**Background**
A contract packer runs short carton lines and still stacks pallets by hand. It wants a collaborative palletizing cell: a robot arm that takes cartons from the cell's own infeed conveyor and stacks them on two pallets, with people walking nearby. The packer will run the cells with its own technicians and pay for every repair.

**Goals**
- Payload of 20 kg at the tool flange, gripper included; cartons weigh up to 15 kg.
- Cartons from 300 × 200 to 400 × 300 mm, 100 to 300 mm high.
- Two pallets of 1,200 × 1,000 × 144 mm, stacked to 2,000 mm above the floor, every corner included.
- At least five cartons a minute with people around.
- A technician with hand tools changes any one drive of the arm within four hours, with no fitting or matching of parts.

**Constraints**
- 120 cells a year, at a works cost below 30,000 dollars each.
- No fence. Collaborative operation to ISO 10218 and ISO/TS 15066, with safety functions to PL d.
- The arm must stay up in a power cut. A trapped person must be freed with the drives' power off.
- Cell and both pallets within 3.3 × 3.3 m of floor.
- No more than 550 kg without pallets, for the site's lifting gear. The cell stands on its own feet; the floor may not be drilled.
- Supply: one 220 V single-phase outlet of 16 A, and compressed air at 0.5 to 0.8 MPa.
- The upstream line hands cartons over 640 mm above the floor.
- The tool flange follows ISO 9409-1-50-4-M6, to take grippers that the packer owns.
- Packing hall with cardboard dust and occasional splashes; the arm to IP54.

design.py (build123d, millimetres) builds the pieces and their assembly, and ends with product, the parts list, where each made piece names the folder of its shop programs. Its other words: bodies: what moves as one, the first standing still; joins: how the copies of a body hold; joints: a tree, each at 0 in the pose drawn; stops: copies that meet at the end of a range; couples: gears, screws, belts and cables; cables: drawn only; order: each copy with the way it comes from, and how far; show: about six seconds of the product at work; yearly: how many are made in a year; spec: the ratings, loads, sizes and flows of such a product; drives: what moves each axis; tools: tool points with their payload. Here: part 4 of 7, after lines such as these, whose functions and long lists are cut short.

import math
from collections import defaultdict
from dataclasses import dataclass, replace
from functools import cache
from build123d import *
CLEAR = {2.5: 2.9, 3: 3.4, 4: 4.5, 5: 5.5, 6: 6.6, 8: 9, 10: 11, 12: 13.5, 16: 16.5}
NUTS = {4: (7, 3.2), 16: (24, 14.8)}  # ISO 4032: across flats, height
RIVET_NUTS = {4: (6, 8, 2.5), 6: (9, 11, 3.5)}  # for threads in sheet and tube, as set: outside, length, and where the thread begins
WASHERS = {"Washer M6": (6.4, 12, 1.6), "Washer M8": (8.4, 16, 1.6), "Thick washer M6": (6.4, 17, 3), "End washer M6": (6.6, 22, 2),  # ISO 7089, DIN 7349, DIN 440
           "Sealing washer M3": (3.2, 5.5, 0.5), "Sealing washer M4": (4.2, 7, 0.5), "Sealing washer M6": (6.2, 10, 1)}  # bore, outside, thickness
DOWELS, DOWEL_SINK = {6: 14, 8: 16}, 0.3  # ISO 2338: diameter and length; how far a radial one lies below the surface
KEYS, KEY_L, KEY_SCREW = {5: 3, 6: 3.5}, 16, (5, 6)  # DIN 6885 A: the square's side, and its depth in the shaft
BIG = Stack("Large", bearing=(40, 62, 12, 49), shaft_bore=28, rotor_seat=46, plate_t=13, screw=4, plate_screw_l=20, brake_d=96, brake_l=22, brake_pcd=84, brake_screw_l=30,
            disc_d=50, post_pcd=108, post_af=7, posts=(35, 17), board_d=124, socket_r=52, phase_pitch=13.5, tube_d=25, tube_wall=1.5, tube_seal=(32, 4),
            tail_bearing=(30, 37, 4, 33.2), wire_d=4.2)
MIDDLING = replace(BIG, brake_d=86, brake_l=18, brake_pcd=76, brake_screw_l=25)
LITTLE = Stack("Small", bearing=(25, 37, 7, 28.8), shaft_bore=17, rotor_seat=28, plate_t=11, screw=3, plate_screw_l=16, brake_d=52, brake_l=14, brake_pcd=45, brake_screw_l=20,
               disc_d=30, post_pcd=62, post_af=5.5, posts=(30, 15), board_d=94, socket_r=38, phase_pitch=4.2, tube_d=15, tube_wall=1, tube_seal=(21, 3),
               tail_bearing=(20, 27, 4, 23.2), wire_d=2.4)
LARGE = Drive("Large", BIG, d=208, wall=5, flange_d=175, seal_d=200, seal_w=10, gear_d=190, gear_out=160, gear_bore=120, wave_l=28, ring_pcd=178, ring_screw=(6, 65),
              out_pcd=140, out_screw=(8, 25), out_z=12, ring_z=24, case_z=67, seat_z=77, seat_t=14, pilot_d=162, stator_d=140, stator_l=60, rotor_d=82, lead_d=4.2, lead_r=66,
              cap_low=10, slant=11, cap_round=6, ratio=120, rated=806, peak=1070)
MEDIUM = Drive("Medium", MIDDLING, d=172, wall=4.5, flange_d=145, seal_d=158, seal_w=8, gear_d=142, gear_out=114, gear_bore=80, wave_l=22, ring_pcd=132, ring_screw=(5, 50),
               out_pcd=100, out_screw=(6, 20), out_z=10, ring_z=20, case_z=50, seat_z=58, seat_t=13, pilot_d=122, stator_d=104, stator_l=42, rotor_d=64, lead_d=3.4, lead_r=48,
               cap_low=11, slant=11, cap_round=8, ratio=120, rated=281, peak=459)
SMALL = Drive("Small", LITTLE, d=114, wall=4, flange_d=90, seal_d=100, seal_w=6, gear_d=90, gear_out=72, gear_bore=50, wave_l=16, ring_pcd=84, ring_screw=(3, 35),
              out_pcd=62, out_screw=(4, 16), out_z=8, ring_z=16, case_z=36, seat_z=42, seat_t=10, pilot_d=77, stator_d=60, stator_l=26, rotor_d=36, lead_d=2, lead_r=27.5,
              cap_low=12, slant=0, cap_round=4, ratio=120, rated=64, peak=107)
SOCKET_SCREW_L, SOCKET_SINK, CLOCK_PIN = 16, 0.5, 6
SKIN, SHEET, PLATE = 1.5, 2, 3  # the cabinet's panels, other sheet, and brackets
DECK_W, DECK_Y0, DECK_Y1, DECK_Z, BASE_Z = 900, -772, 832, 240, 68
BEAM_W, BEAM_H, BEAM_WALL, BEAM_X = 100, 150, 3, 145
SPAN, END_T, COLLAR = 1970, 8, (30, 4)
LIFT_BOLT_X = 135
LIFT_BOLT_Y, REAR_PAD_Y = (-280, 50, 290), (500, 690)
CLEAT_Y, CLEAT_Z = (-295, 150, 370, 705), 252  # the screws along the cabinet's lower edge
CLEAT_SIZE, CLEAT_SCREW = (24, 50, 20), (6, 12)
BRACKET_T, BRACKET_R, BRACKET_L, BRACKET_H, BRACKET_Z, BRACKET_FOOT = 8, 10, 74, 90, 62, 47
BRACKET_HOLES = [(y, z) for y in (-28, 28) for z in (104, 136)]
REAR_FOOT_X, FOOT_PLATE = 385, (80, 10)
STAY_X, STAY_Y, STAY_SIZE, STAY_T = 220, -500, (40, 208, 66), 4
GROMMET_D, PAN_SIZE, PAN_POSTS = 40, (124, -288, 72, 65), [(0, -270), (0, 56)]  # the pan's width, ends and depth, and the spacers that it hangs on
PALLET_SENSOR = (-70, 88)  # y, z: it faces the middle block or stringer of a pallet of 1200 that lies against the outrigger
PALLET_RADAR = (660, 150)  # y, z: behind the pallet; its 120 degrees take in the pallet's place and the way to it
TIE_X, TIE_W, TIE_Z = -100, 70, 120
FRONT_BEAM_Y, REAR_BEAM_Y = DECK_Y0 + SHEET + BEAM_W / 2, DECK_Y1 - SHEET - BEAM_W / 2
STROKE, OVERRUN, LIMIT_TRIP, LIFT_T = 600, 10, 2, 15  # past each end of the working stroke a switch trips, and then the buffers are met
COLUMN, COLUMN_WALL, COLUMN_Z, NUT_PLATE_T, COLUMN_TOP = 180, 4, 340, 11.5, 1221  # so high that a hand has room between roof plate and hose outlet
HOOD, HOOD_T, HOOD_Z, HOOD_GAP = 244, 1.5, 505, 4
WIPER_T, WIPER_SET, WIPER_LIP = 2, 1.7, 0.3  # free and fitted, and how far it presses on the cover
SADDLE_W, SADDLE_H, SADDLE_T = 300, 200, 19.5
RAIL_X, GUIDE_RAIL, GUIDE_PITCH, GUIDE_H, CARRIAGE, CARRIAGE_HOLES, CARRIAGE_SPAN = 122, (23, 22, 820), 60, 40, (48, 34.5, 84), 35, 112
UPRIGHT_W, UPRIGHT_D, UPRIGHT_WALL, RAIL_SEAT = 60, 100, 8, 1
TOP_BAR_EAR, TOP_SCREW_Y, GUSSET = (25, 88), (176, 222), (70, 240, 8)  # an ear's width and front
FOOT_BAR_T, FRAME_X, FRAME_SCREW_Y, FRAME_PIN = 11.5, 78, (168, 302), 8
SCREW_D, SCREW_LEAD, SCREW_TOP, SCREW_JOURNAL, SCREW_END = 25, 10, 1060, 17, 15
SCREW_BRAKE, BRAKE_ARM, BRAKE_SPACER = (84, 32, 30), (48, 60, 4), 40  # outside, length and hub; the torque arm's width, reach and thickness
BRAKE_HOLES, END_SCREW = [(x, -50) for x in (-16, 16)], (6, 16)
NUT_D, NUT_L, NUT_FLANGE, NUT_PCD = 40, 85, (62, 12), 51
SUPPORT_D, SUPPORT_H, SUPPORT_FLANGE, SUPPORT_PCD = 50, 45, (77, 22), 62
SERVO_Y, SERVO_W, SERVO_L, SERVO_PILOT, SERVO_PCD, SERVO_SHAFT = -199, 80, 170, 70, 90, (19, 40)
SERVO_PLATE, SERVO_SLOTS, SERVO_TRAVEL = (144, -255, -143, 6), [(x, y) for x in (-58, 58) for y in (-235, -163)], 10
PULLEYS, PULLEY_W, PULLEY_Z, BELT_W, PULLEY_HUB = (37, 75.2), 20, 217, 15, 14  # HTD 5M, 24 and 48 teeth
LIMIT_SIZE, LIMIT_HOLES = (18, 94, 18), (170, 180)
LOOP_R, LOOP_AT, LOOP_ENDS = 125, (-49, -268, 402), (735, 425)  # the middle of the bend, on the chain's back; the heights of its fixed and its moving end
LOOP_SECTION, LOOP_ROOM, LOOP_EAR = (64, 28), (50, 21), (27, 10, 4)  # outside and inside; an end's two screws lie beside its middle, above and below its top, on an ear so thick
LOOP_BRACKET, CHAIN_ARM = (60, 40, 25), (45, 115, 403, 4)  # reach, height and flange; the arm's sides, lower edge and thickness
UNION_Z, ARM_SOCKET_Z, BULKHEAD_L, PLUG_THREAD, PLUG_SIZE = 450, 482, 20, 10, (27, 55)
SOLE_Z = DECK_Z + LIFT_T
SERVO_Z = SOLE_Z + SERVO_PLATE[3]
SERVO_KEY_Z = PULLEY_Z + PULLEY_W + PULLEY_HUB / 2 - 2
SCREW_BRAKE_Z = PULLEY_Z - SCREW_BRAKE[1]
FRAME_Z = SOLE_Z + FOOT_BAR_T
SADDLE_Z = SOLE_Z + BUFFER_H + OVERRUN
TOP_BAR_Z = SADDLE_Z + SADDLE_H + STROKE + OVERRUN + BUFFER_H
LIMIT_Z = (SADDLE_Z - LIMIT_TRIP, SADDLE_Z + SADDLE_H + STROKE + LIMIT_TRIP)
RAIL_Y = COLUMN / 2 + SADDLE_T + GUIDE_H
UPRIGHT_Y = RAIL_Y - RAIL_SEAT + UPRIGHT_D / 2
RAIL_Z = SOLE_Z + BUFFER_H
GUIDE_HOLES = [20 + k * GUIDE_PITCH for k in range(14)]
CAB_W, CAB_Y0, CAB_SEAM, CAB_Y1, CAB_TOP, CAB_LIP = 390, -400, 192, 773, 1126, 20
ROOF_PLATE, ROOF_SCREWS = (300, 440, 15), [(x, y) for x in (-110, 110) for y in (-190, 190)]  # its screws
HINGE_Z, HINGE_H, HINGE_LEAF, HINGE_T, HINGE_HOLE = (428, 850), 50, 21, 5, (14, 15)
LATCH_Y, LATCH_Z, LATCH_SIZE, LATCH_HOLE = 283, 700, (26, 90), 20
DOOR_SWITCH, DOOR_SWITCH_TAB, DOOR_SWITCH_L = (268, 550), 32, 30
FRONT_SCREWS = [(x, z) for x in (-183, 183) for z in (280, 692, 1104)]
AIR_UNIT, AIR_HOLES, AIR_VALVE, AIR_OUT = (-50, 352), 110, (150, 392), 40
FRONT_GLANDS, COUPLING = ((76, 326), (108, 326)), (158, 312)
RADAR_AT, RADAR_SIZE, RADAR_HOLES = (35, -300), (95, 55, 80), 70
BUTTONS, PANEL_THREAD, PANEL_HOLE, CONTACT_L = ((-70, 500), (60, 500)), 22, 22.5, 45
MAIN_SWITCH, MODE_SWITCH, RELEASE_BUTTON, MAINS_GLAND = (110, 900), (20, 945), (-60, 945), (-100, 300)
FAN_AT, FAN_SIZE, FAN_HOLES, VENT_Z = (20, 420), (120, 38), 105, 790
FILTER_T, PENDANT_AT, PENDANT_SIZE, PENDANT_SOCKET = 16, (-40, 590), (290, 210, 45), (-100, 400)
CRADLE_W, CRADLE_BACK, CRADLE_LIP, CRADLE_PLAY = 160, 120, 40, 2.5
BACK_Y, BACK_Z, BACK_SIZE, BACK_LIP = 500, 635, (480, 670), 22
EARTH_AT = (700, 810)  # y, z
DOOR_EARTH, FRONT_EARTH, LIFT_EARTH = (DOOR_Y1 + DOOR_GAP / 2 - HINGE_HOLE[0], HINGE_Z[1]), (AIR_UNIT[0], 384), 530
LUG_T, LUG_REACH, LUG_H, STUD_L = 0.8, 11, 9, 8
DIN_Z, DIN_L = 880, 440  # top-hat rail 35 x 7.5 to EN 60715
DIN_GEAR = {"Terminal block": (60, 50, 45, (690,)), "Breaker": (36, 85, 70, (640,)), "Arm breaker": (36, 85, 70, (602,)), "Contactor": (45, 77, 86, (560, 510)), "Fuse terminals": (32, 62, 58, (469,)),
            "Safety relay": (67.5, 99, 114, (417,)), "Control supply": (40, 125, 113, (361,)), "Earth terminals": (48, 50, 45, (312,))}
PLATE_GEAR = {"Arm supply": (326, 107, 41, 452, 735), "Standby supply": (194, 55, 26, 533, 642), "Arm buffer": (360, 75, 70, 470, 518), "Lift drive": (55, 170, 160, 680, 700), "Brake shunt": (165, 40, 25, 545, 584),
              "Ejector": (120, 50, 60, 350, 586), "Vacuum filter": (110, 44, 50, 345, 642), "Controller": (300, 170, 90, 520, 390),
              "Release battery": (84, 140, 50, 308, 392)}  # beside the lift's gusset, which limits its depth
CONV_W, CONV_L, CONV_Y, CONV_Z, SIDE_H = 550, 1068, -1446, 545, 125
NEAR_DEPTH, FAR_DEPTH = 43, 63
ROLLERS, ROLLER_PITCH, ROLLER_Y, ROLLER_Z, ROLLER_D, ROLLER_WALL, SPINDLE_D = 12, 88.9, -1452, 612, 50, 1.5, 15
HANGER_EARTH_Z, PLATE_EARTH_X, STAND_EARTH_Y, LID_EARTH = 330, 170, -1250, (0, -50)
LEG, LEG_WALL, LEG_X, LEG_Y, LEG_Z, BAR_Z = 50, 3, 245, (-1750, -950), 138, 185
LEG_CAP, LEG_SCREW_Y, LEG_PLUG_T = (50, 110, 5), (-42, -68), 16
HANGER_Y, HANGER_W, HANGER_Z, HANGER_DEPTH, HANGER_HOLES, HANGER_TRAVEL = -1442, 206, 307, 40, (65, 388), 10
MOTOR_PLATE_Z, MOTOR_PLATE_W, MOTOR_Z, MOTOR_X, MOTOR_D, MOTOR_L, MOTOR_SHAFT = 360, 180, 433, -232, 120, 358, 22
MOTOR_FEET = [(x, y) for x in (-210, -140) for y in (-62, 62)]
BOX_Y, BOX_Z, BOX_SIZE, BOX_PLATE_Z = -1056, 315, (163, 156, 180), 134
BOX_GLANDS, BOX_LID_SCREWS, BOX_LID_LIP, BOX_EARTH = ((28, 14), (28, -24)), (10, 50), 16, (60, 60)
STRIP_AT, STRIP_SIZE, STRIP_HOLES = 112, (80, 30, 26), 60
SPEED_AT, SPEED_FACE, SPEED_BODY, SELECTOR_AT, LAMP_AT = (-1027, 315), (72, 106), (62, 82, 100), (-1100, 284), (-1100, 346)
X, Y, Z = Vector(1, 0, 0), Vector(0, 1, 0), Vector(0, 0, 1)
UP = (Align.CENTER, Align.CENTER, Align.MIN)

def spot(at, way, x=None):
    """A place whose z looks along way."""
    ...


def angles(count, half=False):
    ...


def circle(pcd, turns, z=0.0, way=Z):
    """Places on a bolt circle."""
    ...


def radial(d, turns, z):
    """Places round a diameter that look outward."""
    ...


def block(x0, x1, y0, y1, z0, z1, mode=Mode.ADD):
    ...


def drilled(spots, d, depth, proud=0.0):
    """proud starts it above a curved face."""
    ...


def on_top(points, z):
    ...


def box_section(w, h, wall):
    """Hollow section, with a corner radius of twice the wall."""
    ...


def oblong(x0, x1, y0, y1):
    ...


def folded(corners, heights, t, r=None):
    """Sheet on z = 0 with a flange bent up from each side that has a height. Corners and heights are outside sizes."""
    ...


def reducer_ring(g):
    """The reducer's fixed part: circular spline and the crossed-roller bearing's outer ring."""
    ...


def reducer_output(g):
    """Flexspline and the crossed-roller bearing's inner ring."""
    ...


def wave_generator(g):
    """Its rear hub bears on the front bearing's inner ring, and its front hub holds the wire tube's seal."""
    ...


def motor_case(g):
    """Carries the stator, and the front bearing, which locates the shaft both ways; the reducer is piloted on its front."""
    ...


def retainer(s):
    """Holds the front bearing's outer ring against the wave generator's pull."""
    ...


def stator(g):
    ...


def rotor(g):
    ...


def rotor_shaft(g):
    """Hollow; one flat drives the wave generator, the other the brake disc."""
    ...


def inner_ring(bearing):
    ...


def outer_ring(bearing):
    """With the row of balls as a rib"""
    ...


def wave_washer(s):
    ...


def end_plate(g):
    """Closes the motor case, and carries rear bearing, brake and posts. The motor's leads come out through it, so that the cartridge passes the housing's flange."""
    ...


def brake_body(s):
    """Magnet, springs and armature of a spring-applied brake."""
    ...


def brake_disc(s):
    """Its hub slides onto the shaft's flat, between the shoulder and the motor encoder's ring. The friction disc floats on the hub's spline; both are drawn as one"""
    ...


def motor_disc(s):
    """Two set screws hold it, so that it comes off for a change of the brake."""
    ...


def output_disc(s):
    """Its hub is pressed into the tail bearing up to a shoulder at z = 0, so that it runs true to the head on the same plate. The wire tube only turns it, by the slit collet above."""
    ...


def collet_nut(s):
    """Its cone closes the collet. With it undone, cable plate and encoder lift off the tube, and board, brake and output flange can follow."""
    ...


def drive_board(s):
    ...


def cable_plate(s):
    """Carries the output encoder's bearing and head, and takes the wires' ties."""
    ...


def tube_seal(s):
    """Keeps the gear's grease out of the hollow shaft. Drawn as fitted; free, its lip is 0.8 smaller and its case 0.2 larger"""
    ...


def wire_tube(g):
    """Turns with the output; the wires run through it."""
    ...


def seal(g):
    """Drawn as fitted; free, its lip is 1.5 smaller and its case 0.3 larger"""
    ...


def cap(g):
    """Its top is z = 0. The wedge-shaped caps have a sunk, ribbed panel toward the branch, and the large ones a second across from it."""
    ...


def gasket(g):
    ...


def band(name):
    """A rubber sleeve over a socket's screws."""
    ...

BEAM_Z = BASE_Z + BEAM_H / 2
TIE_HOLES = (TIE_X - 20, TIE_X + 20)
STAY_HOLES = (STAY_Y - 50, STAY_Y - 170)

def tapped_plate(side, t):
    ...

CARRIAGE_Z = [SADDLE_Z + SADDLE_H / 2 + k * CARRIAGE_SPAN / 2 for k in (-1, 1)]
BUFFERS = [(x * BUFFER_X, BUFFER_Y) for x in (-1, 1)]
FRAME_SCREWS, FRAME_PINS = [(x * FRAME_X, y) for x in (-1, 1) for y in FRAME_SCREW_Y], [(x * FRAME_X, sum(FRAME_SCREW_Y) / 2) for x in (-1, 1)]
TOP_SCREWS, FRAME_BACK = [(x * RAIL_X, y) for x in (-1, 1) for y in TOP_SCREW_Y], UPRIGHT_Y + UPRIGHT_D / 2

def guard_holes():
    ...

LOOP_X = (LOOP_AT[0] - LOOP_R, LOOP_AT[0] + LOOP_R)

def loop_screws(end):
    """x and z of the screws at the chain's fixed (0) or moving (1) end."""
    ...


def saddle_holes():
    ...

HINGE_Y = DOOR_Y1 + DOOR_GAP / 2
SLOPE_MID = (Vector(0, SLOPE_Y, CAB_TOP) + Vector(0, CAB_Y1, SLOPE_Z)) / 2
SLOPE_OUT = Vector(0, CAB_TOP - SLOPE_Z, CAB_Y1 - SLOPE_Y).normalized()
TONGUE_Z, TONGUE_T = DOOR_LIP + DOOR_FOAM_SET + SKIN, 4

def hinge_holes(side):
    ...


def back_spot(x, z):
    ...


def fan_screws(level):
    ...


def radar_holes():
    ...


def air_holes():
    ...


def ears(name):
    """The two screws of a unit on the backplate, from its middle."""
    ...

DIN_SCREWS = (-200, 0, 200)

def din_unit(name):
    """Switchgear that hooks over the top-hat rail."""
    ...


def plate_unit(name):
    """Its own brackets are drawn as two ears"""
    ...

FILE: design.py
def make_chain_guard():
    """Shuts the far hanger over the drive chain; the gearmotor's shaft comes up in its slot."""
    low, shaft_y = MOTOR_PLATE_Z + HANGER_TRAVEL / 2 + 1 - CONV_Z, ROLLER_Y - HANGER_Y
    with BuildPart() as guard:
        add(folded(oblong(-HANGER_W / 2, HANGER_W / 2, low, 0), (0, 0, FAR_DEPTH + PLATE - HANGER_DEPTH, 0), SHEET))
        with BuildSketch():
            with Locations((shaft_y, low)):
                SlotCenterToCenter(2 * (MOTOR_Z + HANGER_TRAVEL / 2 - CONV_Z - low), MOTOR_SHAFT + 4, rotation=90)
        extrude(amount=SHEET, mode=Mode.SUBTRACT)
    return guard.part

def make_motor_plate():
    half = CONV_W / 2 - PLATE
    with BuildPart() as plate:
        add(folded(oblong(-half, half, -MOTOR_PLATE_W / 2, MOTOR_PLATE_W / 2), (0, 45, 0, 45), PLATE))
        drilled([spot((x * half, k * HANGER_HOLES[0], HANGER_HOLES[1] - MOTOR_PLATE_Z + PLATE), X * x) for x in (-1, 1) for k in (-1, 1)], RIVET_NUTS[6][0], PLATE)
        drilled(on_top([(x, y + ROLLER_Y - HANGER_Y) for x, y in MOTOR_FEET], PLATE), RIVET_NUTS[6][0], PLATE)
        drilled(on_top([(PLATE_EARTH_X, 0)], PLATE), 4, PLATE)
    return plate.part


LEG_L = CONV_Z - LEG_CAP[2] - LEG_Z - LEG_PLUG_T
CROSS_BAR_L, LONG_BAR_L = 2 * LEG_X - LEG, LEG_Y[1] - LEG_Y[0] - LEG
BOX_SCREWS = (BOX_Y - 50, BOX_Y + 50)


def make_leg():
    with BuildPart() as leg:
        extrude(box_section(LEG, LEG, LEG_WALL), LEG_L)
    return leg.part


def make_cross_bar():
    with BuildPart() as bar:
        extrude(box_section(LEG, LEG, LEG_WALL), CROSS_BAR_L / 2, both=True)
        drilled([spot((0, LEG / 2, x), Y) for x in TIE_HOLES], RIVET_NUTS[6][0], LEG_WALL)
    return bar.part


def make_long_bar():
    with BuildPart() as bar:
        extrude(box_section(LEG, LEG, LEG_WALL), LONG_BAR_L / 2, both=True)
        drilled([spot((LEG / 2, 0, y - sum(LEG_Y) / 2), X) for y in BOX_SCREWS], RIVET_NUTS[6][0], LEG_WALL)
        drilled([spot((-LEG / 2, 0, STAND_EARTH_Y - sum(LEG_Y) / 2), -X)], RIVET_NUTS[4][0], LEG_WALL)
    return bar.part


def make_leg_plug():
    return tapped_plate(LEG, LEG_PLUG_T)


def make_leg_cap():
    w, length, t = LEG_CAP
    with BuildPart() as plate:
        block(-w / 2, w / 2, LEG / 2 - length, LEG / 2, 0, t)
        fillet(edges().filter_by(Axis.Z), 2 * LEG_WALL)
        drilled(on_top([(0, y) for y in LEG_SCREW_Y], t), CLEAR[6], t)
    return plate.part


TIE_L = DECK_Y0 - LEG_Y[1] + LEG / 2


def make_tie():
    """Fixes the conveyor to the base; drawn upside down from the base's front."""
    top = BAR_Z + LEG / 2 + PLATE
    with BuildPart() as tie:
        add(folded(oblong(-TIE_W / 2, TIE_W / 2, -TIE_L, 0), (0, 0, top - TIE_Z + 14, 0), PLATE))
        drilled(on_top([(x - TIE_X, LEG_Y[1] - DECK_Y0) for x in TIE_HOLES], PLATE), CLEAR[6], PLATE)
        drilled([spot((x - TIE_X, 0, top - TIE_Z), Y) for x in TIE_HOLES], CLEAR[6], PLATE)
    return tie.part


def make_box_half():
    """One wall and the top of the control box; its twin, turned over, gives the other wall and the bottom."""
    deep, wide, high = BOX_SIZE
    with BuildPart() as half:
        add(folded(oblong(0, deep, -high / 2 + SHEET, high / 2), (0, 0, wide, 0), SHEET))
        drilled(on_top([(deep - x, z) for x, z in BOX_GLANDS], SHEET), CLEAR[16], SHEET)
        drilled(on_top([(deep - BOX_LID_SCREWS[0], k * BOX_LID_SCREWS[1]) for k in (-1, 1)], SHEET), CLEAR[4], SHEET)
        drilled(on_top([(deep - BOX_EARTH[0], BOX_EARTH[1])], SHEET), 4, SHEET)
        drilled([spot((STRIP_AT + k * STRIP_HOLES / 2, high / 2, wide / 2), Y) for k in (-1, 1)], CLEAR[4], SHEET)
        with BuildSketch():
            with Locations((deep - 88, 8)), GridLocations(1, 8, 1, 5):
                SlotOverall(44, 3.5)
        extrude(amount=SHEET, mode=Mode.SUBTRACT)
    return half.part


def strip_holes():
    return [spot((k * STRIP_HOLES / 2, 0, 0), -Z) for k in (-1, 1)]


def make_box_terminals():
    with BuildPart() as strip:
        Box(*STRIP_SIZE, align=UP)
        drilled(strip_holes(), 4, 9)
    return strip.part


def make_box_lid():
    _, wide, high = (v / 2 - SHEET for v in BOX_SIZE)
    with BuildPart() as lid:
        add(folded(oblong(-wide, wide, -high + SHEET + 0.5, high - SHEET - 0.5), (0, BOX_LID_LIP, 0, BOX_LID_LIP), SHEET))
        drilled([spot((x * wide, k * BOX_LID_SCREWS[1], BOX_LID_SCREWS[0]), X * x) for x in (-1, 1) for k in (-1, 1)], RIVET_NUTS[4][0], SHEET)
        drilled(on_top([LID_EARTH], SHEET), 4, SHEET)
    return lid.part


def speed_holes():
    return [(SPEED_AT[0], SPEED_AT[1] + k * (SPEED_FACE[1] / 2 - 6)) for k in (-1, 1)]


def make_box_front():
    _, wide, high = BOX_SIZE
    with BuildPart() as plate:
        block(-wide / 2, wide / 2, BOX_PLATE_Z, BOX_Z + high / 2, 0, PLATE)
        fillet(edges().filter_by(Axis.Z), 3)
        with Locations((SPEED_AT[0] - BOX_Y, SPEED_AT[1], 0)):
            Box(SPEED_BODY[0] + 1, SPEED_BODY[1] + 1, PLATE, align=UP, mode=Mode.SUBTRACT)
        for points, d in ((speed_holes(), CLEAR[4]), ([SELECTOR_AT, LAMP_AT], PANEL_HOLE), ([(y, BAR_Z) for y in BOX_SCREWS], CLEAR[6])):
            drilled(on_top([(y - BOX_Y, z) for y, z in points], PLATE), d, PLATE)
    return plate.part


def make_speed_controller():
    w, h, deep = SPEED_BODY
    with BuildPart() as unit:
        Box(*SPEED_FACE, 4, align=UP)
        block(-w / 2, w / 2, -h / 2, h / 2, -deep, 0)
        block(-24, 24, 14, 34, 3, 4, Mode.SUBTRACT)
        with Locations((0, -26, 4)):
            Cylinder(11, 10, align=UP)
        with Locations((0, 0, 4)), GridLocations(18, 11, 3, 2):
            Box(12, 6, 1, align=UP)
        drilled(on_top([(0, z - SPEED_AT[1]) for _, z in speed_holes()], 4), CLEAR[4], 4)
    return unit.part


# ================================================================ the pieces that come in several sizes
def make_terminal_block():
    return din_unit("Terminal block")


def make_breaker():
    return din_unit("Breaker")


def make_arm_breaker():
    return din_unit("Arm breaker")


def make_fuse_terminals():
    return din_unit("Fuse terminals")


def make_contactor():
    return din_unit("Contactor")


def make_safety_relay():
    return din_unit("Safety relay")


def make_control_supply():
    return din_unit("Control supply")


def make_earth_terminals():
    return din_unit("Earth terminals")


def make_arm_supply():
    return plate_unit("Arm supply")


def make_standby_supply():
    return plate_unit("Standby supply")


def make_arm_buffer():
    return plate_unit("Arm buffer")


def make_lift_drive():
    return plate_unit("Lift drive")


def make_brake_shunt():
    return plate_unit("Brake shunt")


def make_ejector():
    return plate_unit("Ejector")


def make_vacuum_filter():
    return plate_unit("Vacuum filter")


def make_controller():
    return plate_unit("Controller")


def make_release_battery():
    return plate_unit("Release battery")


def make_large_rotor_shaft():
    return rotor_shaft(LARGE)


def make_large_rotor():
    return rotor(LARGE)


def make_large_bearing_inner():
    return inner_ring(BIG.bearing)


def make_large_bearing_outer():
    return outer_ring(BIG.bearing)


def make_large_motor_case():
    return motor_case(LARGE)


def make_large_stator():
    return stator(LARGE)


def make_large_wave_washer():
    return wave_washer(BIG)


def make_large_end_plate():
    return end_plate(LARGE)


def make_large_brake_disc():
    return brake_disc(BIG)


def make_large_brake():
    return brake_body(BIG)


def make_large_motor_disc():
    return motor_disc(BIG)


def make_large_reducer_output():
    return reducer_output(LARGE)


def make_large_wave_generator():
    return wave_generator(LARGE)


def make_large_reducer_ring():
    return reducer_ring(LARGE)


def make_large_wire_tube():
    return wire_tube(LARGE)


def make_large_cable_plate():
    return cable_plate(BIG)


def make_large_tail_inner():
    return inner_ring(BIG.tail_bearing)


def make_large_tail_outer():
    return outer_ring(BIG.tail_bearing)


def make_large_tube_seal():
    return tube_seal(BIG)


def make_large_retainer():
    return retainer(BIG)


def make_large_seal():
    return seal(LARGE)


def make_large_drive_board():
    return drive_board(BIG)


def make_large_output_disc():
    return output_disc(BIG)


def make_large_collet_nut():
    return collet_nut(BIG)


def make_large_gasket():
    return gasket(LARGE)


def make_large_cap():
    return cap(LARGE)


def make_foot_band():
    return band("Foot band")


def make_seam_band():
    return band("Seam band")


def make_shoulder_band():
    return band("Shoulder band")


def make_medium_rotor_shaft():
    return rotor_shaft(MEDIUM)


def make_medium_rotor():
    return rotor(MEDIUM)


def make_medium_motor_case():
    return motor_case(MEDIUM)


def make_medium_stator():
    return stator(MEDIUM)


def make_medium_end_plate():
    return end_plate(MEDIUM)


def make_medium_brake_disc():
    return brake_disc(MIDDLING)


def make_medium_brake():
    return brake_body(MIDDLING)


def make_medium_reducer_output():
    return reducer_output(MEDIUM)


def make_medium_wave_generator():
    return wave_generator(MEDIUM)


def make_medium_reducer_ring():
    return reducer_ring(MEDIUM)


def make_medium_wire_tube():
    return wire_tube(MEDIUM)


def make_medium_seal():
    return seal(MEDIUM)


def make_medium_gasket():
    return gasket(MEDIUM)


def make_medium_cap():
    return cap(MEDIUM)


def make_upper_arm_band():
    return band("Upper arm band")


def make_elbow_band():
    return band("Elbow band")


def make_small_rotor_shaft():
    return rotor_shaft(SMALL)


def make_small_rotor():
    return rotor(SMALL)


def make_small_bearing_inner():
    return inner_ring(LITTLE.bearing)


def make_small_bearing_outer():
    return outer_ring(LITTLE.bearing)


def make_small_motor_case():
    return motor_case(SMALL)


def make_small_stator():
    return stator(SMALL)


def make_small_wave_washer():
    return wave_washer(LITTLE)


def make_small_end_plate():
    return end_plate(SMALL)


def make_small_brake_disc():
    return brake_disc(LITTLE)


def make_small_brake():
    return brake_body(LITTLE)


def make_small_motor_disc():
    return motor_disc(LITTLE)


def make_small_reducer_output():
    return reducer_output(SMALL)


def make_small_wave_generator():
    return wave_generator(SMALL)


def make_small_reducer_ring():
    return reducer_ring(SMALL)


def make_small_wire_tube():
    return wire_tube(SMALL)


def make_small_cable_plate():
    return cable_plate(LITTLE)


def make_small_tail_inner():
    return inner_ring(LITTLE.tail_bearing)


def make_small_tail_outer():
    return outer_ring(LITTLE.tail_bearing)


def make_small_tube_seal():
    return tube_seal(LITTLE)


def make_small_retainer():
    return retainer(LITTLE)


def make_small_seal():
    return seal(SMALL)


def make_small_drive_board():
    return drive_board(LITTLE)


def make_small_output_disc():
    return output_disc(LITTLE)


def make_small_collet_nut():
    return collet_nut(LITTLE)


def make_small_gasket():
    return gasket(SMALL)


def make_small_cap():
    return cap(SMALL)


def make_wrist_band():
    return band("Wrist band")


# ================================================================ where each copy sits, and in which order it goes in
places, bodies, joins, order, joints, couples, drives, cables = defaultdict(list), {"frame": []}, [], [], [], [], [], []


def copies(piece, spots, body="frame"):
    first = len(places[piece]) + 1
    places[piece] += spots
    names = [f"{piece}-{first + k}" for k in range(len(spots))]
    bodies.setdefault(body, []).extend(names)
    return names


def one(piece, place, body="frame"):
    return copies(piece, [place], body)[0]


def numbers(v):
    return [round(c, 4) + 0 for c in v]


def way_of(place):
    return Plane(place).z_dir


def put(steps, names, way=None, travel=300, **how):
    names = [names] if isinstance(names, str) else list(names)
    steps.append({"put": names, **({"from": numbers(way), "travel": travel} if way else {}), **how})
    return names[0]


def fit(steps, piece, place, way=None, body="frame", travel=300, **how):
    return put(steps, one(piece, place, body), way, travel, **how)


def fasten(steps, piece, spots, body="frame", travel=None, **how):
    """Fasteners come in along their own axes; those that come from one side go in one step."""
    names, sides = copies(piece, spots, body), defaultdict(list)
    for name, place in zip(names, spots):
        sides[tuple(numbers(way_of(place)))].append(name)
    for way, some in sides.items():
        put(steps, some, way, travel or 25, **how)
    return names


def screws(steps, kind, size, spots, body="frame", washer=None, **how):
    if washer:
        fasten(steps, f"{washer} M{size[0]}", spots, body)
        spots = raised(spots, WASHERS[f"{washer} M{size[0]}"][2])
    return fasten(steps, f"{kind} M{size[0]}x{size[1]}", spots, body, size[1] + 3, **how)


def group(name, steps):
    order.append({"group": name, "steps": steps})
    return "@" + name


def join(how, name, *others):
    joins.extend([name, other, how] for other in others)


def under(frame, spots):
    return [frame * p for p in spots]


def hinge(name, on, moves, at, axis, **more):
    joints.append({"name": name, "type": "hinge", "on": on, "moves": moves, "at": numbers(at), "axis": numbers(axis), **more})


def panel_part(steps, piece, place, t, nut_piece, body="frame"):
    """A part that goes through a panel of thickness t and is held from behind."""
    name = fit(steps, piece, place, way_of(place), body, 50)
    return name, fit(steps, nut_piece, place * Pos(0, 0, -t) * Rot(180, 0, 0), -way_of(place), body, CONTACT_L + 1)


def rivet_nuts(steps, d, spots, panel, body="frame"):
    join("crimp", panel, *fasten(steps, f"Rivet nut M{d}", spots, body, RIVET_NUTS[d][1] + 3))


def dowels(steps, d, spots, body="frame", sink=DOWEL_SINK, **how):
    """Dowels whose tops lie so far below the places."""
    return fasten(steps, f"Dowel {d}x{DOWELS[d]}", raised(spots, -DOWELS[d] - sink), body, DOWELS[d] + 3, **how)


def raised(spots, by):
    return [place * Pos(0, 0, by) for place in spots]


def earth_lug(steps, place, body="frame"):
    """A lock washer and a lug on a bare spot; gives the place where the wire leaves."""
    for piece, z in (("Earth lock washer", 0), ("Earth lug", LUG_T)):
        fit(steps, piece, place * Pos(0, 0, z), way_of(place), body, 20)
    return place * Pos(LUG_REACH, 0, LUG_T + LUG_H)


def earth_stud(steps, place, panel, body="frame", t=SHEET):
    """The same on a clinch stud in a panel, under a nut."""
    join("press", fit(steps, "Earth stud", place * Pos(0, 0, -t), -way_of(place), body, 10), panel)
    mouth = earth_lug(steps, place, body)
    fasten(steps, "Nut M4", raised([place], 2 * LUG_T), body)
    return mouth


def keyed(steps, piece, place, shaft_d, key, at, body):
    """A wheel on a shaft along the place's z, with its key and a set screw on the key."""
    floor = place * Pos(shaft_d / 2 - KEYS[key], 0, at)
    fit(steps, f"Key {key}", floor, Plane(place).x_dir, body, 20)
    wheel = fit(steps, piece, place, -way_of(place), body, 40)
    fasten(steps, f"Set screw M{KEY_SCREW[0]}x{KEY_SCREW[1]}", [floor * spot((key + KEY_SCREW[1], 0, 0), X)], body, 40)
    return wheel


def levelling(steps, piece, x, y, under_z):
    foot = []
    fit(foot, piece, Pos(x, y, 0))
    fit(foot, "Nut M16", Pos(x, y, under_z - NUTS[16][1]), Z, travel=160)
    put(steps, group(f"foot {len(places['Nut M16'])}", foot), -Z, 120)


CAP, BUTTON, SUNK = "Cap screw", "Button screw", "Countersunk screw"
main = []

# ---------------------------------------------------------------- base
steps = []
front_beam = fit(steps, "Front beam", spot((0, FRONT_BEAM_Y, BEAM_Z), X, Y))
long_beams = [fit(steps, "Long beam", spot((x * BEAM_X, (FRONT_BEAM_Y + REAR_BEAM_Y) / 2, BEAM_Z), -Y, X), Y) for x in (1, -1)]
rear_beam = fit(steps, "Rear beam", spot((0, REAR_BEAM_Y, BEAM_Z), X, Y), Y)
for beam_name, x in zip(long_beams, (1, -1)):
    join("weld", beam_name, front_beam, rear_beam)
    pads = copies("Bolt pad", [spot((x * BEAM_X, y, BASE_Z + BEAM_H), Z, X * x) for y in LIFT_BOLT_Y + REAR_PAD_Y])
    put(steps, pads, Z)
    join("weld", beam_name, *pads)
    join("weld", front_beam, fit(steps, "Beam end", spot((x * (SPAN / 2 - END_T), FRONT_BEAM_Y, BEAM_Z), X * x, Y * x), X * x))
    for z, way in ((BASE_Z + BEAM_H, Z), (BASE_Z, -Z)):
        join("weld", front_beam, fit(steps, "Beam collar", spot((x * (DECK_W / 2 + 2 + COLLAR[0] / 2), FRONT_BEAM_Y, z), way, X), way))
    join("weld", rear_beam, fit(steps, "Foot plate", Pos(x * REAR_FOOT_X, REAR_BEAM_Y, BASE_Z - FOOT_PLATE[1]), -Z))
deck = fit(steps, "Deck", spot((0, 0, DECK_Z), -Z, -X), Z)
join("weld", deck, front_beam, rear_beam)
cleats = copies("Cleat", [spot((x * (CAB_W / 2 - SKIN), y, DECK_Z), Z, X * x) for x in (-1, 1) for y in CLEAT_Y])
put(steps, cleats, Z)
join("weld", deck, *cleats)
join("press", fit(steps, "Deck grommet", Pos(0, REAR_PAD_Y[1], DECK_Z), Z), deck)
STAY_NUTS, TIE_NUTS = on_top([(STAY_X, y) for y in STAY_HOLES], DECK_Z), [spot((x, DECK_Y0 + SHEET, TIE_Z), -Y) for x in TIE_HOLES]
rivet_nuts(steps, 4, STAY_NUTS, deck)
rivet_nuts(steps, 6, TIE_NUTS, front_beam)
put(main, group("base", steps))
for x in (1, -1):
    fit(main, "Foot bracket", spot((x * SPAN / 2, FRONT_BEAM_Y, BRACKET_Z), Z, X * x), X * x)
    screws(main, CAP, (8, 16), [spot((x * (SPAN / 2 + BRACKET_T), FRONT_BEAM_Y + y, z), X * x) for y, z in BRACKET_HOLES])
    levelling(main, "Base foot", x * (SPAN / 2 + BRACKET_FOOT), FRONT_BEAM_Y, BRACKET_Z)
    levelling(main, "Base foot", x * REAR_FOOT_X, REAR_BEAM_Y, BASE_Z - FOOT_PLATE[1])
    panel_part(main, "Pallet sensor", spot((x * DECK_W / 2, *PALLET_SENSOR), X * x), SHEET, "Gland nut")
    panel_part(main, "Pallet radar", spot((x * DECK_W / 2, *PALLET_RADAR), X * x), SHEET, "Panel nut")
fit(main, "Cable stay", Pos(STAY_X, STAY_Y, DECK_Z), Z)
screws(main, BUTTON, (4, 12), raised(STAY_NUTS, STAY_T))

# ---------------------------------------------------------------- lift
steps = []
nut_plate = fit(steps, "Nut plate", Pos(0, 0, COLUMN_Z), body="column")
join("weld", nut_plate, fit(steps, "Screw guard", Pos(0, 0, COLUMN_Z + NUT_PLATE_T), Z, "column"))
column = fit(steps, "Column", Pos(0, 0, COLUMN_Z + NUT_PLATE_T), Z, "column", 760)
head_plate = fit(steps, "Head plate", Pos(0, 0, COLUMN_TOP - LIFT_T), Z, "column")
join("weld", column, nut_plate, head_plate)
saddle_place = spot((0, COLUMN / 2 + SADDLE_T, SADDLE_Z), -Y, X)
saddle = fit(steps, "Saddle", saddle_place, Y, "column")
join("weld", column, saddle)
cover_frames = [fit(steps, "Cover frame", Pos(0, 0, z), Z, "column", 740) for z in (HOOD_Z, COLUMN_TOP - LIFT_T - 2 * PLATE)]
join("weld", column, *cover_frames)
covers = [fit(steps, "Column cover", spot((x * HOOD / 2, 0, HOOD_Z), -X * x, -Y * x), X * x, "column") for x in (1, -1)]
for cover in covers:
    join("weld", cover, *cover_frames)
join("weld", *covers)
chain_arm = fit(steps, "Chain arm", spot((0, LOOP_AT[1], HOOD_Z), Y, X), -Y, "column", 60)
join("weld", chain_arm, column, cover_frames[0])
LOOP_NUTS = [[spot((x, LOOP_AT[1], z), -Y) for x, z in loop_screws(end)] for end in (0, 1)]
rivet_nuts(steps, 4, LOOP_NUTS[1], chain_arm, "column")
UNION, ARM_SOCKET = (spot((LOOP_X[1], LOOP_AT[1], z), -Y, X) for z in (UNION_Z, ARM_SOCKET_Z))
for piece, place in (("Vacuum union", UNION), ("Arm socket", ARM_SOCKET)):
    panel_part(steps, piece, place, CHAIN_ARM[3], "Panel nut", "column")
ball_nut, ball_screw = one("Ball nut", Pos(0, 0, COLUMN_Z), "column"), one("Ball screw", Pos(0, 0, SOLE_Z), "ball screw")
put(steps, [ball_nut, ball_screw], -Z, 760)
screws(steps, CAP, (6, 25), circle(NUT_PCD, angles(4, True), COLUMN_Z - NUT_FLANGE[1], -Z), "column")
column_group = group("column", steps)

steps = []
foot_bar = fit(steps, "Foot bar", Pos(0, 0, SOLE_Z))
for x in (1, -1):
    upright = fit(steps, "Upright", Pos(x * RAIL_X, UPRIGHT_Y, FRAME_Z), Z)
    join("weld", upright, foot_bar, fit(steps, "Upright cap", Pos(x * RAIL_X, 0, TOP_BAR_Z - LIFT_T), Z))
    join("weld", fit(steps, "Gusset", spot((x * (RAIL_X - 10) - GUSSET[2] / 2, FRAME_BACK, FRAME_Z), X, Y), Y), foot_bar, upright)
rail_frame = group("rail frame", steps)

steps = []
sole = fit(steps, "Sole plate", Pos(0, 0, DECK_Z))
join("press", sole, *dowels(steps, FRAME_PIN, on_top(FRAME_PINS, SOLE_Z), sink=-DOWELS[FRAME_PIN] / 2))
fasten(steps, f"Spacer M6x{PAN_SIZE[3]}", [spot((x, y, DECK_Z), -Z) for x, y in PAN_POSTS], travel=70)
screws(steps, CAP, (6, 25), on_top(PAN_POSTS, SOLE_Z))
put(steps, rail_frame, Z, 60)
screws(steps, CAP, (10, 25), on_top(FRAME_SCREWS, FRAME_Z))
fit(steps, "Top bar", Pos(0, 0, TOP_BAR_Z), Z)
screws(steps, SUNK, (10, 30), on_top(TOP_SCREWS, TOP_BAR_Z + LIFT_T))
buffers = fasten(steps, "Buffer", on_top(BUFFERS, SOLE_Z) + [spot((x, y, TOP_BAR_Z), -Z) for x, y in BUFFERS])
for x in (1, -1):
    carriages = copies("Carriage", [Pos(x * RAIL_X, RAIL_Y, z) for z in CARRIAGE_Z], "column")
    put(steps, [one("Guide rail", Pos(x * RAIL_X, RAIL_Y, RAIL_Z)), *carriages], -Y)
    seats = [spot((x * RAIL_X, RAIL_Y - GUIDE_RAIL[1] + 9, RAIL_Z + z), -Y) for z in GUIDE_HOLES]
    screws(steps, CAP, (6, 20), seats[4:])
    screws(steps, CAP, (6, 20), seats[:4], aside={name: [0, 0, 300] for name in carriages})
LIMIT_X = -RAIL_X - UPRIGHT_W / 2 - LIMIT_SIZE[0]
for z in LIMIT_Z:
    fit(steps, "Limit switch", Pos(LIMIT_X, 0, z), -X, travel=60)
    screws(steps, CAP, (4, 25), [spot((LIMIT_X, y, z), -X) for y in LIMIT_HOLES])
sleeve = one("Support sleeve", Pos(0, 0, SOLE_Z), "ball screw")
put(steps, [one("Support housing", Pos(0, 0, SOLE_Z)), sleeve], Z, 60)
screws(steps, CAP, (6, 25), circle(SUPPORT_PCD, angles(4, True), SOLE_Z + SUPPORT_FLANGE[1] - 7))  # tightened last, with the column run down, so that the nut centres the unit
put(steps, column_group, path=[[0, 0, 125], [0, -400, 0]])
join("press", ball_screw, sleeve)  # a close fit, drawn against the shoulder by the unit's lock nut
for side in (1, -1):
    screws(steps, CAP, (6, 30), under(saddle_place, on_top([(x, z) for x, z in saddle_holes() if x * side > 0], SADDLE_T)), "column", washer="Thick washer")
screw_pulley = keyed(steps, "Screw pulley", Pos(0, 0, PULLEY_Z), SCREW_END, 5, PULLEY_W / 2, "ball screw")
fasten(steps, f"Spacer M6x{BRAKE_SPACER}", [spot((x, y, DECK_Z), -Z) for x, y in BRAKE_HOLES], travel=70)
screws(steps, CAP, (6, 25), on_top(BRAKE_HOLES, SOLE_Z))
fit(steps, "Key 5", Pos(SCREW_END / 2 - KEYS[5], 0, SCREW_BRAKE_Z + SCREW_BRAKE[1] / 2), X, "ball screw", 20)
put(steps, [one("Screw brake", Pos(0, 0, SCREW_BRAKE_Z)), one("Screw brake hub", Pos(0, 0, SCREW_BRAKE_Z), "ball screw")], -Z, 50)
screws(steps, CAP, (6, 16), [spot((x, y, DECK_Z - BRAKE_SPACER - BRAKE_ARM[2]), -Z) for x, y in BRAKE_HOLES])
screws(steps, CAP, END_SCREW, [spot((0, 0, SCREW_BRAKE_Z), -Z)], "ball screw", washer="End washer")  # it clamps hub and pulley against the screw's shoulder
unit = []
fit(unit, "Servo plate", Pos(0, 0, SOLE_Z))
servo, servo_shaft = one("Servo", Pos(0, SERVO_Y, SERVO_Z)), one("Servo shaft", Pos(0, SERVO_Y, SERVO_Z), "servo shaft")
put(unit, [servo, servo_shaft], Z, 60)
screws(unit, CAP, (6, 16), under(Pos(0, SERVO_Y), circle(SERVO_PCD, angles(4, True), SERVO_Z + 8)))
pulleys = [keyed(unit, "Servo pulley", Pos(0, SERVO_Y, PULLEY_Z), SERVO_SHAFT[0], 6, SERVO_KEY_Z - PULLEY_Z, "servo shaft"), screw_pulley]
screws(unit, CAP, END_SCREW, [spot((0, SERVO_Y, SERVO_Z - SERVO_SHAFT[1]), -Z)], "servo shaft", washer="End washer")
put(steps, group("servo", unit), path=[[0, 0, 50], [0, -300, 0]])
belt = fit(steps, "Lift belt", Pos(0, 0, PULLEY_Z + (PULLEY_W - BELT_W) / 2), in_place="wound")  # endless: it is laid over the pulleys with the plate slid in
screws(steps, CAP, (8, 20), on_top(SERVO_SLOTS, SERVO_Z), washer="Washer")
GUARD = spot((0, FRAME_BACK + SHEET, 0), -Y, X)
fit(steps, "Lift guard", GUARD, path=[[0, 20, 0], [0, 0, 15], [0, 100, 0]])
screws(steps, BUTTON, (4, 10), [GUARD * spot((*p, 0), -Z) for p in guard_holes()])
LIFT_STUD = spot((RAIL_X, FRAME_BACK, LIFT_EARTH), Y, Z)
LIFT_LUG = earth_lug(steps, LIFT_STUD)
screws(steps, BUTTON, (4, 8), raised([LIFT_STUD], 2 * LUG_T))
put(main, group("lift", steps), Z)
screws(main, CAP, (10, 30), on_top([(x * LIFT_BOLT_X, y) for x in (-1, 1) for y in LIFT_BOLT_Y[:2]], SOLE_Z))
screws(main, CAP, (10, 45), on_top([(x * LIFT_BOLT_X, LIFT_BOLT_Y[2]) for x in (-1, 1)], FRAME_Z))
PAN_Z = DECK_Z - SHEET - PAN_SIZE[3]
fit(main, "Belt pan", Pos(0, 0, PAN_Z), path=[[0, 0, 2 - PAN_Z], [DECK_W, 0, 0]])
screws(main, BUTTON, (6, 12), [spot((x, y, PAN_Z), -Z) for x, y in PAN_POSTS])
joints.append({"name": "lift", "type": "slide", "on": "frame", "moves": "column", "at": [0, RAIL_Y, SADDLE_Z], "axis": [0, 0, 1], "range": [-OVERRUN, STROKE + OVERRUN]})
hinge("ball screw", "frame", "ball screw", (0, 0, SOLE_Z), Z)
hinge("servo shaft", "frame", "servo shaft", (0, SERVO_Y, SOLE_Z), Z)
couples += [{"follows": "ball screw", "drive": "lift", "ratio": -360 / SCREW_LEAD, "between": [ball_screw, ball_nut], "unit": True},
            {"follows": "servo shaft", "drive": "ball screw", "between": pulleys, "belt": belt}]
drives.append({"joint": "lift", "by": [servo, servo_shaft], "rated": 2700, "peak": 8000, "speed": 150, "brake": True})

# ---------------------------------------------------------------- cabinet
LEFT, RIGHT = spot((-CAB_W / 2, 0, 0), X, Y), spot((CAB_W / 2, 0, 0), -X, -Y)

BACK_X = -CAB_W / 2 + SKIN + BACK_LIP
steps = []
rear_panel = fit(steps, "Rear side", LEFT)
backplate = fit(steps, "Backplate", spot((BACK_X, BACK_Y, BACK_Z), -X, -Y), X)
join("weld", rear_panel, backplate)
left_side = fit(steps, "Left side", LEFT, -Y)
roof = fit(steps, "Roof", Pos(0, 0, 0), Y + Z)
door_frame, right_side = fit(steps, "Door frame", RIGHT, X), fit(steps, "Right side", RIGHT, X)
join("weld", roof, rear_panel, left_side, door_frame, right_side)
join("weld", left_side, rear_panel)
cradle = fit(steps, "Pendant cradle", Pos(PENDANT_AT[0], CAB_Y1, PENDANT_AT[1] - PENDANT_SIZE[1] / 2 - SHEET), Y, travel=60)
join("weld", roof, cradle)
CATCH = spot((CAB_W / 2 - TONGUE_Z, 0, 0), X, Y)
catch = fit(steps, "Door catch", CATCH, -X, travel=60)
join("weld", door_frame, right_side, catch)
loop_bracket = fit(steps, "Loop bracket", spot((SKIN - CAB_W / 2, LOOP_AT[1], LOOP_ENDS[0]), Y, X), X, travel=60)
join("weld", left_side, loop_bracket)
rivet_nuts(steps, 4, LOOP_NUTS[0], loop_bracket)
door_gasket = fit(steps, "Door gasket", CATCH * Pos(0, 0, SKIN), X, travel=60)
join("glue", door_gasket, catch)
for panel, hand in ((left_side, -1), (right_side, 1)):
    rivet_nuts(steps, 4, [spot((x, CAB_Y0 + SKIN, z), -Y) for x, z in FRONT_SCREWS if x * hand > 0], panel)
HINGE_NUTS = {side: [spot((CAB_W / 2, y, z), X) for y, z in hinge_holes(side)] for side in (1, -1)}
rivet_nuts(steps, 4, HINGE_NUTS[1], door_frame)
rail_nuts = [spot((BACK_X, BACK_Y + y, DIN_Z), X) for y in DIN_SCREWS]
rivet_nuts(steps, 4, rail_nuts, backplate)
fit(steps, "Mounting rail", spot((BACK_X, BACK_Y, DIN_Z), X, Y), X, travel=60)
screws(steps, BUTTON, (4, 10), raised(rail_nuts, 1))
CABINET_LUG = earth_stud(steps, spot((BACK_X, *EARTH_AT), X, Z), backplate)
for name, (*_, stations) in DIN_GEAR.items():
    for y in stations:
        join("snap", fit(steps, name, spot((BACK_X, y, DIN_Z), X, Y), X, travel=60), "Mounting rail-1")
for name, (*_, y, z) in PLATE_GEAR.items():
    place = spot((BACK_X, y, z), X, Y)
    rivet_nuts(steps, 4, under(place, on_top(ears(name), 0)), backplate)
    fit(steps, name, place, X, travel=60)
    screws(steps, BUTTON, (4, 10), under(place, on_top(ears(name), 2)))
panel_part(steps, "Door switch", CATCH * Pos(*DOOR_SWITCH, SKIN), SKIN, "Gland nut")
for piece, level, deep in (("Outlet filter", VENT_Z, 0), ("Inlet filter", FAN_AT[1], 0), ("Fan", FAN_AT[1], FILTER_T)):
    fit(steps, piece, spot((FAN_AT[0], CAB_Y1 - SKIN - deep, level), -Y, X), -Y, travel=20)
screws(steps, BUTTON, (4, 10), fan_screws(VENT_Z))
screws(steps, BUTTON, (4, 25), fan_screws(FAN_AT[1]))
wiper = fit(steps, "Roof wiper", Pos(0, 0, CAB_TOP), Z)
fit(steps, "Roof plate", Pos(0, 0, CAB_TOP + WIPER_SET), Z)
screws(steps, BUTTON, (4, 10), [spot((x, y, CAB_TOP - SKIN), -Z) for x, y in ROOF_SCREWS])
for piece, place in [*(("Push button", p) for p in on_top(BUTTONS, CAB_TOP)), ("Stop button", spot(SLOPE_MID, SLOPE_OUT, X)), ("Pendant socket", back_spot(*PENDANT_SOCKET)),
                     ("Mode switch", back_spot(*MODE_SWITCH)), ("Release button", back_spot(*RELEASE_BUTTON))]:
    panel_part(steps, piece, place, SKIN, "Panel nut")
panel_part(steps, "Main switch", back_spot(*MAIN_SWITCH), SKIN, "Contact block")
panel_part(steps, "Cable gland", back_spot(*MAINS_GLAND), SKIN, "Gland nut")
rivet_nuts(steps, 4, on_top(radar_holes(), CAB_TOP), roof)
fit(steps, "Radar", Pos(*RADAR_AT, CAB_TOP), Z)  # it watches the floor round the pick station; the conveyor and the arm's own path are masked
screws(steps, CAP, (4, 30), on_top(radar_holes(), CAB_TOP + 20))
put(main, group("cabinet", steps), Z, 1040)
screws(main, BUTTON, CLEAT_SCREW, [spot((x * CAB_W / 2, y, CLEAT_Z), X * x) for x in (-1, 1) for y in CLEAT_Y])
LOOP = spot(LOOP_AT, -Y, X)
put(main, [one("Energy chain", LOOP), one("Energy chain end", LOOP, "column")], path=[[0, -10, 0], [30, 0, 0], [0, -200, 0]])
for nuts, body in zip(LOOP_NUTS, ("frame", "column")):
    screws(main, BUTTON, (4, 12), raised(nuts, LOOP_EAR[2]), body)
PENDANT = spot((PENDANT_AT[0], CAB_Y1 + SHEET + CRADLE_PLAY, PENDANT_AT[1]), Y, -X)
join("rests", fit(main, "Pendant", PENDANT, path=[[0, 0, CRADLE_LIP + 5], [0, 100, 0]]), cradle)

LATCH = spot((CAB_W / 2, LATCH_Y, LATCH_Z), X, Y)
steps = []
door = fit(steps, "Door", RIGHT, body="door")
rivet_nuts(steps, 4, HINGE_NUTS[-1], door, "door")
DOOR_LUG = earth_stud(steps, spot((CAB_W / 2 - SKIN, *DOOR_EARTH), -X, -Y), door, "door", SKIN)
latch_body, latch_handle = one("Latch body", LATCH, "door"), one("Latch handle", LATCH, "latch")
put(steps, [latch_body, latch_handle], X)
fit(steps, "Latch nut", LATCH * Pos(0, 0, -SKIN) * Rot(180, 0, 0), -X, "door")
put(main, group("door", steps), X)
for z in HINGE_Z:
    pin = Pos(CAB_W / 2 + HINGE_T, HINGE_Y, z)
    put(main, [one("Frame leaf", pin), one("Door leaf", pin, "door")], X)
for side, body in ((1, "frame"), (-1, "door")):
    screws(main, SUNK, (4, 12), raised(HINGE_NUTS[side], HINGE_T), body)
fit(main, "Latch tongue", LATCH * Pos(0, 0, -TONGUE_Z), body="latch", path=[[-10, 0, 0], [0, -800, 0]])
for piece, z in (("Washer M6", 0), (f"{BUTTON} M6x12", WASHERS["Washer M6"][2])):
    fit(main, piece, LATCH * spot((0, 0, -TONGUE_Z - TONGUE_T - z), -Z), body="latch", path=[[-12.5, 0, 0], [0, -800, 0]])
hinge("door", "frame", "door", (CAB_W / 2 + HINGE_T, HINGE_Y, HINGE_Z[0]), Z, range=[0, 180], after={"latch": 90}, holds_by="hand")
hinge("latch", "door", "latch", LATCH.position, X, range=[0, 90], holds_by=[latch_body, latch_handle])

FRONT = spot((0, CAB_Y0 + SKIN, 0), -Y, X)
steps = []
front_panel = fit(steps, "Front panel", FRONT)
rivet_nuts(steps, 4, under(FRONT, on_top(air_holes(), SKIN)), front_panel)
FRONT_LUG = earth_stud(steps, FRONT * spot((*FRONT_EARTH, 0), -Z, Y), front_panel, t=SKIN)
fit(steps, "Air unit", FRONT * Pos(*AIR_UNIT, SKIN), -Y)
screws(steps, BUTTON, (4, 10), under(FRONT, on_top(air_holes(), SKIN + 2)))
for piece, at in (("Air valve", AIR_VALVE), *(("Cable gland", at) for at in FRONT_GLANDS), ("Air coupling", COUPLING)):
    panel_part(steps, piece, FRONT * Pos(*at, SKIN), SKIN, "Gland nut")
front_group = group("front", steps)


# ---------------------------------------------------------------- arm
def clock(steps, k, shoulder, spigot, body):
    """The pin in a spigot that lies below this place."""
    join("press", spigot, *dowels(steps, CLOCK_PIN, under(shoulder, radial(k.d, [0], -k.depth / 2)), body))
